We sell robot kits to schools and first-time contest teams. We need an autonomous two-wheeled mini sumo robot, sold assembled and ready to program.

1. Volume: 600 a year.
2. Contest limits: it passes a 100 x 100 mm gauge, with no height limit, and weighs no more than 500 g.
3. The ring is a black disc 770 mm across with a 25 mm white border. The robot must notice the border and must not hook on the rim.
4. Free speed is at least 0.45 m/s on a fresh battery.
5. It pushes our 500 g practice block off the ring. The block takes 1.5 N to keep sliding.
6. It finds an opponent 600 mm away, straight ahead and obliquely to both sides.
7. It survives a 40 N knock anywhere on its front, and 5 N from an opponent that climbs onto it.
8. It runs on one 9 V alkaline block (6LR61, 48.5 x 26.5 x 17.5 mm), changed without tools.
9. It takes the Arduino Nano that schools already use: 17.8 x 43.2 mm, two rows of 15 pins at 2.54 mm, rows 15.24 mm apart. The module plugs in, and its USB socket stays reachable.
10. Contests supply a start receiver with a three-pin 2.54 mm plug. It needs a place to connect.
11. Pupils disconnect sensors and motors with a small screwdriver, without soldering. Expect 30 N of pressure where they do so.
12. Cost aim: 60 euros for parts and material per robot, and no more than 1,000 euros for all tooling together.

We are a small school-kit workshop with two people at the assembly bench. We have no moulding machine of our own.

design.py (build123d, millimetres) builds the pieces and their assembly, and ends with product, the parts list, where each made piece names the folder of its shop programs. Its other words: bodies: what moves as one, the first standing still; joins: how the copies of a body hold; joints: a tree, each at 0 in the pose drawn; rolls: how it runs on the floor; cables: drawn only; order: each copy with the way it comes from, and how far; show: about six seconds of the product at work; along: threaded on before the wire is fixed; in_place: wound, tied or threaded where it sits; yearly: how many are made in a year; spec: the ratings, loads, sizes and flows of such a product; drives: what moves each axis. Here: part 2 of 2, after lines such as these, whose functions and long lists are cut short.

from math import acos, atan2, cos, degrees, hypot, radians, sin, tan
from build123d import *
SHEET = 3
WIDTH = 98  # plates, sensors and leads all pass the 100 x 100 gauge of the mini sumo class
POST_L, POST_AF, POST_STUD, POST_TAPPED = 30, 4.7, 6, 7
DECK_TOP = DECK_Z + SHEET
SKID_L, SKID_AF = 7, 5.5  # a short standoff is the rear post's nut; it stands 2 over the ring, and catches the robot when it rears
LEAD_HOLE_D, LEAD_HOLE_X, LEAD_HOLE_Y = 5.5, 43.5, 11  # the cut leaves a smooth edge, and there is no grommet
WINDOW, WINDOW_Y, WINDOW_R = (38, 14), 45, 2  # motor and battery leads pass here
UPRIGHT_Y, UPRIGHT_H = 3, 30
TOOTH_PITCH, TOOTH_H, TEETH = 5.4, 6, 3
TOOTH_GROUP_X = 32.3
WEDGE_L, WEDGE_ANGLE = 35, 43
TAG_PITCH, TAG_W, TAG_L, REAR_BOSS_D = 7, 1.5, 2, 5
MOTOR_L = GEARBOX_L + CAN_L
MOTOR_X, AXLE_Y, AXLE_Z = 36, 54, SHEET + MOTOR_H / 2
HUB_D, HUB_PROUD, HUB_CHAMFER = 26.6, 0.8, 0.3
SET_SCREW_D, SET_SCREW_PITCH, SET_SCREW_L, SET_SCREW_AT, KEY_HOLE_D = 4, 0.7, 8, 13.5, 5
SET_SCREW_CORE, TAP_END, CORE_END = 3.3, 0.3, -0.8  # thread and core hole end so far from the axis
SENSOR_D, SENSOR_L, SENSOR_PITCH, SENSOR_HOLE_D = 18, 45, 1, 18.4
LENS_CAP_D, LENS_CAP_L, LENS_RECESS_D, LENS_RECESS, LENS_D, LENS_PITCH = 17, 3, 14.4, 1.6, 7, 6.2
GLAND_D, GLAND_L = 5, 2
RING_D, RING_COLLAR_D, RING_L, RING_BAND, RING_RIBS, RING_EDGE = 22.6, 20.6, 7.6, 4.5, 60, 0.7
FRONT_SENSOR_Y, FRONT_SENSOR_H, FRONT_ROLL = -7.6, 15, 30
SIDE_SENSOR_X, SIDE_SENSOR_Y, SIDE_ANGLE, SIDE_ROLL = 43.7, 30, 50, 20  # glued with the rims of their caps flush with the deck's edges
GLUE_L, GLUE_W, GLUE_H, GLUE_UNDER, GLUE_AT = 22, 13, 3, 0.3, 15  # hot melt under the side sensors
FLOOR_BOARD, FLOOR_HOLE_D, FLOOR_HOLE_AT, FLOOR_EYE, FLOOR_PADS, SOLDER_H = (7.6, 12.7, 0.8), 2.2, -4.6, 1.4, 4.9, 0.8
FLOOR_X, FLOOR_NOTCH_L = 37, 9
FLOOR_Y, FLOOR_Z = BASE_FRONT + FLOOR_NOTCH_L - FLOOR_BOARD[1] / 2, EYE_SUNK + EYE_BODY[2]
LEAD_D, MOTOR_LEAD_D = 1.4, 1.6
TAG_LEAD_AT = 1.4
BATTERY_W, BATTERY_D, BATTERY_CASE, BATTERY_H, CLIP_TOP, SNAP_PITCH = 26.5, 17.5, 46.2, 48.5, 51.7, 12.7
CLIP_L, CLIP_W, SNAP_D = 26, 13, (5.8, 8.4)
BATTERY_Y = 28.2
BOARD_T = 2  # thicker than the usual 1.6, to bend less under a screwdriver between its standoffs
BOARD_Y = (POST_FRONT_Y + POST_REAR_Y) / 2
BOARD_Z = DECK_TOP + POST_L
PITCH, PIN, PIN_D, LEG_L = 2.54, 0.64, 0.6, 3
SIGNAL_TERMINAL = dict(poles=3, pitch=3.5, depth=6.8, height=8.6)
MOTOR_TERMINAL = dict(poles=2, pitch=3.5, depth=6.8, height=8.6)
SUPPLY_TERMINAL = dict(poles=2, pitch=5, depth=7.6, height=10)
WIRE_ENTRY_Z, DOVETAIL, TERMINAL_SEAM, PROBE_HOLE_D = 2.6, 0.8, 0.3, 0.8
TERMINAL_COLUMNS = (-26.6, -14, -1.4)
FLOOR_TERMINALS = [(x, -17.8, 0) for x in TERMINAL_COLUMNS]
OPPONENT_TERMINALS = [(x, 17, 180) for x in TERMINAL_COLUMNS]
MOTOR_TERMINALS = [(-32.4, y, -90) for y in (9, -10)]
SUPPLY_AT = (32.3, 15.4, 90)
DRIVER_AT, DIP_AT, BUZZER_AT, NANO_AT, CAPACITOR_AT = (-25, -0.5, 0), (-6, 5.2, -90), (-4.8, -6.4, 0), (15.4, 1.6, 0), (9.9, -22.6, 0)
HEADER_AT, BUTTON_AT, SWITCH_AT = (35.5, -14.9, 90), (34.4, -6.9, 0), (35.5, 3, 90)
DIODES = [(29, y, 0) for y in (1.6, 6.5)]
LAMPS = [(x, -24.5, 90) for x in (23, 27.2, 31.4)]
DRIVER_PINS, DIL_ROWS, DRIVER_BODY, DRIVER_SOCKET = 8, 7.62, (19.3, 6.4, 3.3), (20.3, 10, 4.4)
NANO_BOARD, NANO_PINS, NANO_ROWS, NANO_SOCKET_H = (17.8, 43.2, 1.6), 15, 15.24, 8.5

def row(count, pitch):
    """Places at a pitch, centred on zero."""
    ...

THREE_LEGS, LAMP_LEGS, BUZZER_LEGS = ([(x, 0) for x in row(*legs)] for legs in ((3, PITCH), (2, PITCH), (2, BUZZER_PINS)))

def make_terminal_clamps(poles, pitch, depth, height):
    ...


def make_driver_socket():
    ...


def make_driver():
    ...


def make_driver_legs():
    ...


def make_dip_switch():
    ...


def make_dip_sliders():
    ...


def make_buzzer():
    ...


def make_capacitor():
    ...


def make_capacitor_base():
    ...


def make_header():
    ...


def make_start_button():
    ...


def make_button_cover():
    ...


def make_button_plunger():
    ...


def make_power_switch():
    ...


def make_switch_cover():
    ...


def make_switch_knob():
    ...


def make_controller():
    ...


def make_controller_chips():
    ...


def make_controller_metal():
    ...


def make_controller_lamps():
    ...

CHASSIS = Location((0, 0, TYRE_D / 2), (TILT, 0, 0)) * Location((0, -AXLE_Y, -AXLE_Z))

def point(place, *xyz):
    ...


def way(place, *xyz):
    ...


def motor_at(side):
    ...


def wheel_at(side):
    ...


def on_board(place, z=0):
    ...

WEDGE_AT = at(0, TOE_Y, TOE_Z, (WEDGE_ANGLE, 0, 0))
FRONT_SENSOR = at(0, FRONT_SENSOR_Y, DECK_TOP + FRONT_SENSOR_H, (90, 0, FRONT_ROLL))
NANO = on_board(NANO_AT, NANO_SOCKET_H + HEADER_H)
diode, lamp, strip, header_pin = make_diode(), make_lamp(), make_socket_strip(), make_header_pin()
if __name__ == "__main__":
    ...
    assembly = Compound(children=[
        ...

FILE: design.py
        on_board(SUPPLY_AT) * make_terminal_clamps(**SUPPLY_TERMINAL),  # Supply clamps-1
        on_board(DRIVER_AT) * make_driver_socket(),  # Driver socket-1
        on_board(DRIVER_AT, DRIVER_SOCKET[2]) * make_driver(),  # Driver-1
        on_board(DRIVER_AT, DRIVER_SOCKET[2]) * make_driver_legs(),  # Driver legs-1
        on_board(DIP_AT) * make_dip_switch(),  # DIP switch-1
        on_board(DIP_AT) * make_dip_sliders(),  # DIP sliders-1
        on_board(BUZZER_AT) * make_buzzer(),  # Buzzer-1
        on_board(CAPACITOR_AT) * make_capacitor(),  # Capacitor-1
        on_board(CAPACITOR_AT) * make_capacitor_base(),  # Capacitor base-1
        *[on_board(place) * diode for place in DIODES],  # Diode
        *[on_board(place) * lamp for place in LAMPS],  # Lamp
        on_board(HEADER_AT) * make_header(),  # Start header-1
        *[on_board(HEADER_AT) * Pos(*leg) * header_pin for leg in THREE_LEGS],  # Header pin
        on_board(BUTTON_AT) * make_start_button(),  # Start button-1
        on_board(BUTTON_AT) * make_button_cover(),  # Button cover-1
        on_board(BUTTON_AT) * make_button_plunger(),  # Button plunger-1
        on_board(SWITCH_AT) * make_power_switch(),  # Power switch-1
        on_board(SWITCH_AT) * make_switch_cover(),  # Switch cover-1
        on_board(SWITCH_AT) * make_switch_knob(),  # Switch knob-1
        *[on_board(NANO_AT) * Pos(x, 0) * strip for x in row(2, NANO_ROWS)],  # Socket strip
        NANO * make_controller(),  # Controller-1
        NANO * make_controller_chips(),  # Controller chips-1
        NANO * make_controller_metal(),  # Controller metal-1
        NANO * make_controller_lamps(),  # Controller lamps-1
    ])


def copies(name, *numbers):
    return [f"{name}-{n}" for n in numbers]


def unit(name, *parts):
    """The entries of one bought unit: (piece, material, finish, grams) for each of its parts."""
    return {piece: {"bought": name, "material": material, "finish": finish, "grams": grams} for piece, material, finish, grams in parts}


def thread(male, d, pitch, start, end):
    return {"male": male, "d": d, "pitch": pitch, "from": start, "to": end}


ACRYLIC = {"material": "acrylic", "finish": "#17171a plastic"}
pieces = {
    "Base": {"folder": "base", **ACRYLIC},
    "Deck": {"folder": "deck", **ACRYLIC},
    "Upright": {"folder": "upright", **ACRYLIC},
    "Wedge": {"folder": "wedge", **ACRYLIC},
    "Rib": {"folder": "rib", **ACRYLIC},
    "Gusset": {"folder": "gusset", **ACRYLIC},
    "Hub": {"folder": "hub", "material": "aluminium 6061-T6", "finish": "aluminium"},
    "Tyre": {"folder": "tyre", "material": "silicone", "finish": "#ee5a1e rubber"},
    "Main board": {"folder": "main_board", "material": "FR4", "finish": "#c01824 plastic"},
    "Set screw": {"bought": "ISO4026 M4x8"},
    "Deck screw": {"bought": "ISO7045 M3x8", "finish": "zinc steel"},
    "Board screw": {"bought": "ISO7045 M3x6", "finish": "zinc steel"},
    "Screw M2": {"bought": "ISO7045 M2x10", "finish": "zinc steel"},  # tightened to 0.05 N m; it passes a lock nut of up to 3 high by three turns
    "Lock nut M2": {"bought": "ISO10511 M2", "finish": "zinc steel"},
    "Nut M3": {"bought": "ISO4032 M3", "finish": "zinc steel"},
    "Wave washer": {"bought": "DIN137 M3", "finish": "zinc steel"},
    **unit("male-female hexagon standoff M3 x 30 + 6, 4.7 across flats, brass", ("Standoff", "brass", "brass", 4.7)),
    **unit("hexagon standoff M3 x 7, female-female, 5.5 across flats, brass", ("Tail skid", "brass", "brass", 1.2)),
    **unit("mounting bracket for a 10 x 12 gear motor, long, 25 x 18 x 11.5, holes 18 apart, ABS", ("Motor mount", "ABS", "black plastic", 1.1)),
    **unit("micro metal gear motor N20, 6 V, 300 rpm, 75:1, 0.118 N m and 0.7 A at stall", ("Motor", "steel", "zinc steel", 5.4), ("Motor end cap", "PA6", "black plastic", 0.4),
           ("Gearbox", "brass", "brass", 2.5), ("Gear train", "steel", "steel", 0.5), ("Motor shaft", "steel", "steel", 1.2)),
    **unit("infrared proximity sensor MZ80, M18 x 1, 5 V 25 mA, NPN, 30 to 800 mm", ("Opponent sensor", "ABS", "#f2b70a plastic", 14), ("Sensor lens", "PC", "#3d1546 plastic", 1)),
    **unit("ribbed ring nut M18 x 1, plastic", ("Ring nut", "ABS", "#1c1c1f plastic", 1.2)),
    **unit("hot-melt glue, EVA resin, 0.4 g", ("Glue bed", "EVA resin", "clear", 0.4)),
    **unit("hot-melt glue, EVA resin, 0.13 g", ("Tag bead", "EVA resin", "clear", 0.13)),
    **unit("hot-melt glue, EVA resin, 0.23 g", ("Pad bead", "EVA resin", "clear", 0.23)),
    **unit("reflectance sensor module QTR-1A, 5 V 17 mA", ("Floor sensor", "FR4", "#c01824 paint", 0.2), ("Floor sensor eye", "epoxy", "black plastic", 0.05)),
    **unit("9 V battery 6LR61 alkaline, 0.55 Ah, with a snap clip whose leads leave at the side", ("Battery", "steel case with cells", "#8c8a88 paint", 45), ("Battery clip", "PVC", "black plastic", 2.4)),
    **unit("hook-and-loop cable tie 8 x 125, nylon", ("Battery tie", "nylon webbing", "#8c8a88 plastic", 0.6)),
    **unit("terminal block, 3 poles, pcb 3.5 mm, 300 V, 10 A", ("Signal terminal", "PA66", "#4fb62e plastic", 0.6), ("Signal clamps", "brass", "nickel", 0.7)),
    **unit("terminal block, 2 poles, pcb 3.5 mm, 300 V, 10 A", ("Motor terminal", "PA66", "#6cbf7c plastic", 0.4), ("Motor clamps", "brass", "nickel", 0.45)),
    **unit("terminal block, 2 poles, pcb 5.00 mm, 300 V, 10 A", ("Supply terminal", "PA66", "#68c866 plastic", 0.7), ("Supply clamps", "brass", "nickel", 1.4)),
    **unit("IC socket DIP-16", ("Driver socket", "PBT", "black plastic", 0.8)),
    **unit("dual H-bridge L293D, DIP-16, 0.6 A a channel, 1.2 A peak", ("Driver", "epoxy", "#2a2a2d plastic", 0.8), ("Driver legs", "copper", "tin", 0.2)),
    **unit("DIP switch, 3 ways, 24 V 25 mA", ("DIP switch", "PBT", "#e03a2e plastic", 0.6), ("DIP sliders", "PBT", "white plastic", 0.05)),
    **unit("active buzzer 12 x 9.5, 5 V 25 mA", ("Buzzer", "PBT", "#1c1c1f plastic", 1.6)),
    **unit("electrolytic capacitor 220 uF 35 V, 8 x 10", ("Capacitor", "aluminium", "aluminium", 0.8), ("Capacitor base", "PPS", "black plastic", 0.1)),
    **unit("Schottky diode SS34, SMA, 40 V 3 A", ("Diode", "epoxy", "#222225 plastic", 0.06)),
    **unit("red LED 3 mm, 2 V 20 mA", ("Lamp", "epoxy", "#e8130f plastic", 0.1)),
    **unit("pin header, male 1x3, 2.54 mm pitch", ("Start header", "PBT", "black plastic", 0.1), ("Header pin", "brass", "tin", 0.04)),
    **unit("tact switch 6 x 6 x 3.8, 12 V 50 mA", ("Start button", "PA66", "black plastic", 0.15), ("Button cover", "steel", "nickel", 0.05), ("Button plunger", "PA6", "#a8403c plastic", 0.05)),
    **unit("slide switch SPDT, 8.6 x 3.7, 2 mm travel, 12 V, 0.5 A switched, 2 A carried", ("Power switch", "PA66", "black plastic", 0.2),
           ("Switch cover", "steel", "nickel", 0.06), ("Switch knob", "PA6", "#e6dfae plastic", 0.05)),
    **unit("pin socket, female 1x15, 2.54 mm pitch, 8.5 mm high", ("Socket strip", "PBT", "black plastic", 1.2)),
    **unit("controller module Arduino Nano, 5 V", ("Controller", "FR4", "#27508f paint", 2.6), ("Controller chips", "epoxy", "#222225 plastic", 1.4),
           ("Controller metal", "brass", "tin", 2.5), ("Controller lamps", "epoxy", "#efead0 plastic", 0.05)),
}
pieces["Hub"]["threads"] = [thread(False, SET_SCREW_D, SET_SCREW_PITCH, [0, HUB_D / 2, SET_SCREW_AT], [0, TAP_END, SET_SCREW_AT])]
pieces["Standoff"]["threads"] = [thread(True, 3, 0.5, [0, 0, 0], [0, 0, -POST_STUD]), thread(False, 3, 0.5, [0, 0, POST_L], [0, 0, POST_L - POST_TAPPED])]
pieces["Tail skid"]["threads"] = [thread(False, 3, 0.5, [0, 0, 0], [0, 0, SKID_L])]
pieces["Opponent sensor"]["threads"] = [thread(True, SENSOR_D, SENSOR_PITCH, [0, 0, -LENS_CAP_L], [0, 0, -SENSOR_L])]
pieces["Ring nut"]["threads"] = [thread(False, SENSOR_D, SENSOR_PITCH, [0, 0, 0], [0, 0, RING_L])]
pieces["Battery tie"]["flexible"] = True


def lead(d, colour, start, *corners):
    """A lead that leaves start toward the first corner, rounds each corner, and ends on the last."""
    legs = list(zip((start, *corners), corners))
    places = [start] + [(Vector(a) + Vector(b)) / 2 for a, b in legs[1:-1]] + [corners[-1]]
    return {"d": d, "finish": f"{colour} plastic", "through": [["frame", point(CHASSIS, *p), way(CHASSIS, *(Vector(b) - Vector(a)).normalized())] for p, (a, b) in zip(places, legs)]}


def bundle(colours, *corners):
    """Leads side by side: each corner is (place, step from one lead to the next)."""
    return [lead(LEAD_D, colour, *[Vector(p) + Vector(step) * k for p, step in corners]) for colour, k in zip(colours, row(len(colours), 1))]


def clamp_of(place):
    return place[0], BOARD_Y + place[1], ENTRY_Z


def down_to_floor_sensor(side):
    x, step = side * LEAD_HOLE_X, (1.5, 0, 0)
    over_pads = [((side * FLOOR_X, FLOOR_Y + FLOOR_PADS, z), (PITCH, 0, 0)) for z in (11, FLOOR_Z + FLOOR_BOARD[2] + SOLDER_H)]
    return [((x, LEAD_HOLE_Y, 45), (1.1, -1.5, 0)), ((x, LEAD_HOLE_Y, 28), step), ((side * FLOOR_X, 4, 16), (2.2, 0, 0)), *over_pads]


def from_side_sensor(side, along):
    back = SENSOR_L + GLAND_L + along
    return side * (SIDE_SENSOR_X - back * sin(radians(SIDE_ANGLE))), SIDE_SENSOR_Y + back * cos(radians(SIDE_ANGLE)), DECK_TOP + GLUE_UNDER + SENSOR_D / 2


def motor_lead(colour, terminal, pole, side, slot_x, *loop):
    x, y, z = clamp_of(terminal)
    slot = (slot_x, WINDOW_Y + 1.4 * pole)
    tag = (side * (MOTOR_X - MOTOR_L - TAG_LEAD_AT), AXLE_Y + pole * TAG_PITCH / 2)
    y += pole * MOTOR_TERMINAL["pitch"] / 2
    return lead(MOTOR_LEAD_D, colour, (x, y, z), (x - 9, y, z), *loop, (*slot, 57 + side), (*slot, 28.5), (*tag, 21), (*tag, 12), (*tag, AXLE_Z + TAG_W / 2))


ENTRY_Z = BOARD_Z + BOARD_T + WIRE_ENTRY_Z
POLE = (SIGNAL_TERMINAL["pitch"], 0, 0)
RIGHT_X, MIDDLE_X, LEFT_X = TERMINAL_COLUMNS
GLAND_Y, GLAND_Z = FRONT_SENSOR_Y + SENSOR_L + GLAND_L, DECK_TOP + FRONT_SENSOR_H
BLACK, BROWN, BLUE, RED, GREEN, YELLOW, ORANGE = "#202024", "#a9704c", "#2f5fd0", "#d81e24", "#12a07c", "#e8d21a", "#f2601a"
CLIP_LEADS = (CLIP_TOP / 2 - 3, BATTERY_Y + CLIP_W / 2, SHEET + BATTERY_W / 2)
CLIP_SLACK = [(24, WINDOW_Y, 26), (25, 67, 27), (11.5, 67, 22), (14, 52, 18), (CLIP_LEADS[0], 44, 17)]  # a loop over the motor lets the battery slide out to the left with its clip on

# Rails:  9 V from the battery through the supply terminal, a resettable fuse (holds 1.1 A, trips at 2.2) and a 4 A MOSFET, which cuts everything.
#         The slide switch works only its gate, with 0.1 mA; the rails rise in 12 ms, so that the capacitors charge with 1 A.
#         The battery gives 0.5 A in a bout; with both motors stalled, 1.2 A at 7 V, and 1.7 A for a moment when they are reversed at speed.
#         Motor rail behind a diode, to the L293D, whose drop of about 2 V leaves the motors 6 V running, and 4.2 V and 0.5 A each at stall.
#         5 V, 0.2 A for controller, sensors, lamps, buzzer and the driver's logic: a regulator that needs 0.2 V, behind a second diode and 1000 uF.
#         It keeps 5 V through a full reversal on a fresh block; on a part-used one (8 V, 2.8 ohm), 5 V in a push, 4.8 at stall, and a dip to 4.4 in a full reversal.
# Loads:  left motor, driver outputs 1 and 2, rear motor terminal; right motor, outputs 3 and 4, front motor terminal; blue and black leads.
#         Opponent sensors, inputs A0 to A2, rear terminals: black signal, brown plus, blue minus; each sensor's cable is drawn as its three cores
#         Floor sensors, inputs A3 and A5, outer front terminals: signal, plus, minus; A4 is spare.
#         A start receiver on the three-pin header holds the driver's enable pins low to stop the motors.
cables = [
    *bundle((BLACK, BROWN, RED), (clamp_of(FLOOR_TERMINALS[0]), POLE), ((RIGHT_X, 13.5, ENTRY_Z), (3.5, 0.5, 0)), ((-17, 9, 68.5), (1.2, 1.2, 0.8)),
            ((-2, 9.2, 63.4), (-1.5, 1.4, 0)), ((-2, 27, 62.5), (-1.5, -1.4, 0)), ((-22, 24.5, 61.5), (0, -1.5, 0)), ((-44, 24, 60), (1, -1.5, 0)), *down_to_floor_sensor(-1)),
    *bundle((GREEN, YELLOW, ORANGE), (clamp_of(FLOOR_TERMINALS[2]), POLE), ((LEFT_X, 12, ENTRY_Z), (3.5, 0, 0)), ((9, 8.8, 66.5), (1.3, 1.5, 0)),
            ((16, 11, 62), (-1.3, 1, -0.8)), ((22, 24, 61), (0, 0, -1.5)), ((42, 28, 62), (-1.1, 0, -1.2)), ((43, 14, 57), (-1.3, -1.3, 0)), *down_to_floor_sensor(1)),
    *bundle((BLACK, BROWN, BLUE), (clamp_of(OPPONENT_TERMINALS[0]), POLE), ((RIGHT_X, 74, ENTRY_Z), (2.5, 0, 0)), ((-25, 76, 57), (1.5, 0, 0.8)),
            ((-16, 75, 46), (0.8, 0, 1.4)), ((-3, 75, 44), (0, 0, 1.5)), (from_side_sensor(-1, 7), (0, 0, 1.5)), (from_side_sensor(-1, 0), (0, 0, 1.5))),
    *bundle((BLACK, BROWN, BLUE), (clamp_of(OPPONENT_TERMINALS[1]), POLE), ((MIDDLE_X, 66, ENTRY_Z), (3, 0, 0)), ((-9, 77, 73), (2, 0, 0)), ((-5, 76, 60), (1.5, 0, 0)),
            ((-1, 60, 58), (1.5, 0, 0)), ((0, 49, GLAND_Z), (1.5, 0, 0)), ((0, GLAND_Y, GLAND_Z), (1.5, 0, 0))),
    *bundle((BLACK, BROWN, BLUE), (clamp_of(OPPONENT_TERMINALS[2]), POLE), ((LEFT_X, 67, ENTRY_Z), (3, 0, 0)), ((3, 77, 70), (2, 0, 0)), ((4, 76, 56), (1.5, 0, 0)),
            (from_side_sensor(1, 7), (1, 1.1, 0)), (from_side_sensor(1, 0), (1, 1.1, 0))),
    motor_lead(BLACK, MOTOR_TERMINALS[0], 1, 1, -3, (-48, 55, 63), (-46, 58, 50), (-35, 57, 49.5), (-25, 55, 58)),
    motor_lead(BLUE, MOTOR_TERMINALS[0], -1, 1, -3, (-48, 52, 65), (-45.5, 54, 52.5), (-33, 51.5, 55.5), (-22, 47, 60)),
    motor_lead(BLACK, MOTOR_TERMINALS[1], 1, -1, -5.5, (-45.5, 41, 67.5), (-42, 53, 62), (-32, 55, 62.5), (-21, 50, 59.5)),
    motor_lead(BLUE, MOTOR_TERMINALS[1], -1, -1, -5.5, (-50.5, 32, 65), (-45, 44, 60), (-34, 46, 60), (-22, 44, 57)),
    *bundle((RED, BLACK), (clamp_of(SUPPLY_AT), (0, SUPPLY_TERMINAL["pitch"], 0)), ((43, 56.5, ENTRY_Z), (0, 4.5, 0)), ((49.5, 63, 66), (0.5, 2, 1)), ((44, 71, 57), (0, 0, 1.5)),
            ((30, 70, 57), (0, 0, 1.5)), ((18, 54, 59), (0, 0, 1.5)), ((4.5, WINDOW_Y, 58), (-1.5, 0, 1.5)), ((4.5, WINDOW_Y, 25), (-1.5, 0, -1.5)),
            *[(corner, (0, 0, -1.6)) for corner in CLIP_SLACK], (CLIP_LEADS, (0, 0, -1.6))),
]


def put(names, place, *direction, travel=20):
    return {"put": names, "from": way(place, *direction), "travel": travel}


def above(*names, travel=20):
    return put(list(names), CHASSIS, 0, 0, 1, travel=travel)


def below(*names):
    return put(list(names), CHASSIS, 0, 0, -1)


def together(number, *names):
    return [f"{name}-{number}" for name in names]


def sensor(number):
    return together(number, "Opponent sensor", "Sensor lens")


SOLDERED = [  # the part with the legs comes first
    *[together(n, "Signal clamps", "Signal terminal") for n in range(1, 7)], *[together(n, "Motor clamps", "Motor terminal") for n in (1, 2)],
    together(1, "Supply clamps", "Supply terminal"), together(1, "DIP switch", "DIP sliders"), together(1, "Capacitor base", "Capacitor"),
    [*copies("Header pin", 1, 2, 3), "Start header-1"], together(1, "Start button", "Button cover", "Button plunger"), together(1, "Power switch", "Switch cover", "Switch knob"),
    *[[name] for name in ["Driver socket-1", "Buzzer-1", *copies("Diode", 1, 2), *copies("Lamp", 1, 2, 3), *copies("Socket strip", 1, 2)]],
]
KNOCK = 40  # N, when two robots meet at 1 m/s
WHEELS = (("left wheel", 1, 1), ("right wheel", -1, 2))  # name, side, copy

product = {
    "name": "Mini sumo robot kit",
    "yearly": 600,
    "pieces": pieces,
    "bodies": {"frame": ["Base-1"], **{name: together(n, "Motor shaft", "Hub", "Tyre", "Set screw") for name, side, n in WHEELS}},
    "joins": [
        *[[rib, plate, "glue"] for rib in copies("Rib", 1, 2, 3) for plate in ("Base-1", "Wedge-1")],
        ["Upright-1", "Deck-1", "glue"],
        *[[gusset, plate, "glue"] for gusset in copies("Gusset", 1, 2, 3, 4) for plate in ("Upright-1", "Deck-1")],
        # The side sensors' threads are unused: hot melt holds them, and peels off when it is warmed.
        *[[f"Glue bed-{n}", held, "glue"] for n in (1, 2) for held in ("Deck-1", f"Opponent sensor-{n + 1}")],
        *[together(n, bead, part) + ["glue"] for n in (1, 2) for bead, part in (("Tag bead", "Motor end cap"), ("Pad bead", "Floor sensor"))],
        *[[bead, "Base-1", "glue"] for bead in copies("Pad bead", 1, 2)],
        *[together(n, "Tyre", "Hub") + ["overmould"] for n in (1, 2)],
        ["Battery tie-1", "Battery-1", "tie"], ["Battery tie-1", "Base-1", "tie"],
        *[[part[0], "Main board-1", "solder"] for part in SOLDERED],
        *[[pin, "Main board-1", "solder"] for pin in copies("Header pin", 2, 3)],
        *[[pin, "Start header-1", "press"] for pin in copies("Header pin", 1, 2, 3)],
        # Driver and controller plug into spring contacts and pull out by hand
        ["Driver legs-1", "Driver socket-1", "press"],
        *[["Controller metal-1", strip, "press"] for strip in copies("Socket strip", 1, 2)],
    ],
    "joints": [{"name": name, "type": "hinge", "on": "frame", "moves": name, "at": point(motor_at(side), 0, 0, 0), "axis": [1, 0, 0]} for name, side, n in WHEELS],
    # The motors' own ratings at 6 V: 0.52 m/s. An alkaline block sags, so that they stall at 0.08 N m; the tyres slip at about 0.025, a push of 3 N.
    # The wedge lifts at over 5.5 m/s2, unless the program ramps the motors; the tail skid meets the ring after 9 degrees, and the robot drops back.
    "drives": [{"joint": name, "by": together(n, "Gearbox", "Motor shaft"), "rated": 0.025, "peak": 0.118, "speed": 1800, "brake": False} for name, side, n in WHEELS],
    "rolls": {"along": [0, -1, 0], "wheels": [[name, f"Tyre-{n}"] for name, side, n in WHEELS]},
    "cables": cables,
    "order": [
        {"put": ["Base-1"]},
        *[above(*together(n, "Motor", "Motor end cap", "Gearbox", "Gear train", "Motor shaft")) for n in (1, 2)],
        above(*copies("Motor mount", 1, 2)),
        above(*copies("Lock nut M2", 1, 2, 3, 4)),
        below(*copies("Screw M2", 1, 2, 3, 4)),
        {"put": copies("Tag bead", 1, 2), "in_place": "poured"},  # all hot melt is laid with a gun
        *[item for name, side, n in WHEELS for item in (
            {"group": name, "steps": [{"put": [f"Hub-{n}"]}, {"put": [f"Tyre-{n}"], "in_place": "poured"}]},  # pressed and cured on the hub in its mould
            put([f"@{name}"], wheel_at(side), 0, 0, 1, travel=30),
            put([f"Set screw-{n}"], wheel_at(side), 0, 1, 0))],
        *[above(*together(n, "Floor sensor", "Floor sensor eye")) for n in (1, 2)],  # the base's front lies on a flat plate, and the eyes on a film
        {"put": copies("Pad bead", 1, 2), "in_place": "poured"},
        above(*copies("Rib", 1, 2, 3)),
        put(["Wedge-1"], WEDGE_AT, 0, 0, 1),
        above(*copies("Standoff", 1, 2, 3)),
        below(*copies("Wave washer", 1, 2, 3)),
        below(*copies("Nut M3", 1, 2), "Tail skid-1"),
        {"group": "sensor deck", "steps": [
            {"put": ["Deck-1"]},
            above("Upright-1"),
            above(*copies("Gusset", 1, 2, 3, 4)),
            above(*copies("Standoff", 4, 5)),
            below(*copies("Wave washer", 4, 5)),
            below(*copies("Nut M3", 3, 4)),
            {"group": "front sensor", "steps": [{"put": sensor(1)}, put(["Ring nut-2"], FRONT_SENSOR, 0, 0, 1, travel=30)]},
            put(["@front sensor"], FRONT_SENSOR, 0, 0, -1, travel=80),
            put(["Ring nut-1"], FRONT_SENSOR, 0, 0, 1),
            {"put": copies("Glue bed", 1, 2), "in_place": "poured"},
            above(*sensor(2), travel=35),  # while its bed is soft
            above(*sensor(3), travel=35)]},
        above("@sensor deck"),
        above(*copies("Standoff", 6, 7), "Deck screw-1", travel=40),
        {"group": "board", "steps": [{"put": ["Main board-1"]}, *[above(*part) for part in SOLDERED], above("Driver-1", "Driver legs-1")]},
        above("@board"),
        above(*copies("Board screw", 1, 2, 3, 4)),
        above(*together(1, "Controller", "Controller chips", "Controller metal", "Controller lamps")),
        put(["Battery-1", "Battery clip-1"], CHASSIS, 1, 0, 0, travel=80),
        {"put": ["Battery tie-1"], "in_place": "tied"},
    ],
    "show": [
        {"light": True, "seconds": 0.5},
        {"move": {"roll": 60}, "seconds": 1.5},
        {"move": {"roll": 30}, "seconds": 1},
        {"move": {"roll": 230}, "seconds": 1.2},
        {"move": {"roll": 0}, "seconds": 1.8},
    ],
    "spec": {
        "size": [98, 98, None],
        "grams": 320,
        "volts": 9,
        "loads": [
            {"on": "Wedge-1", "newtons": 5, "way": way(WEDGE_AT, 0, 0, -1), "at": point(WEDGE_AT, 0, WEDGE_L / 4, SHEET)},  # an opponent of 500 g rides up
            {"on": "Wedge-1", "newtons": KNOCK, "way": [0, 1, 0], "at": point(WEDGE_AT, WIDTH / 2 - SHEET, WEDGE_L - SHEET, SHEET)},
            {"on": "Upright-1", "newtons": KNOCK, "way": [0, 1, 0], "at": point(CHASSIS, TOOTH_GROUP_X, UPRIGHT_Y, DECK_TOP + UPRIGHT_H - TOOTH_H)},
            {"on": "Main board-1", "newtons": 30, "at": point(on_board(FLOOR_TERMINALS[0]), 0, 0, 0)},  # a screwdriver on a front terminal
        ],
    },
}
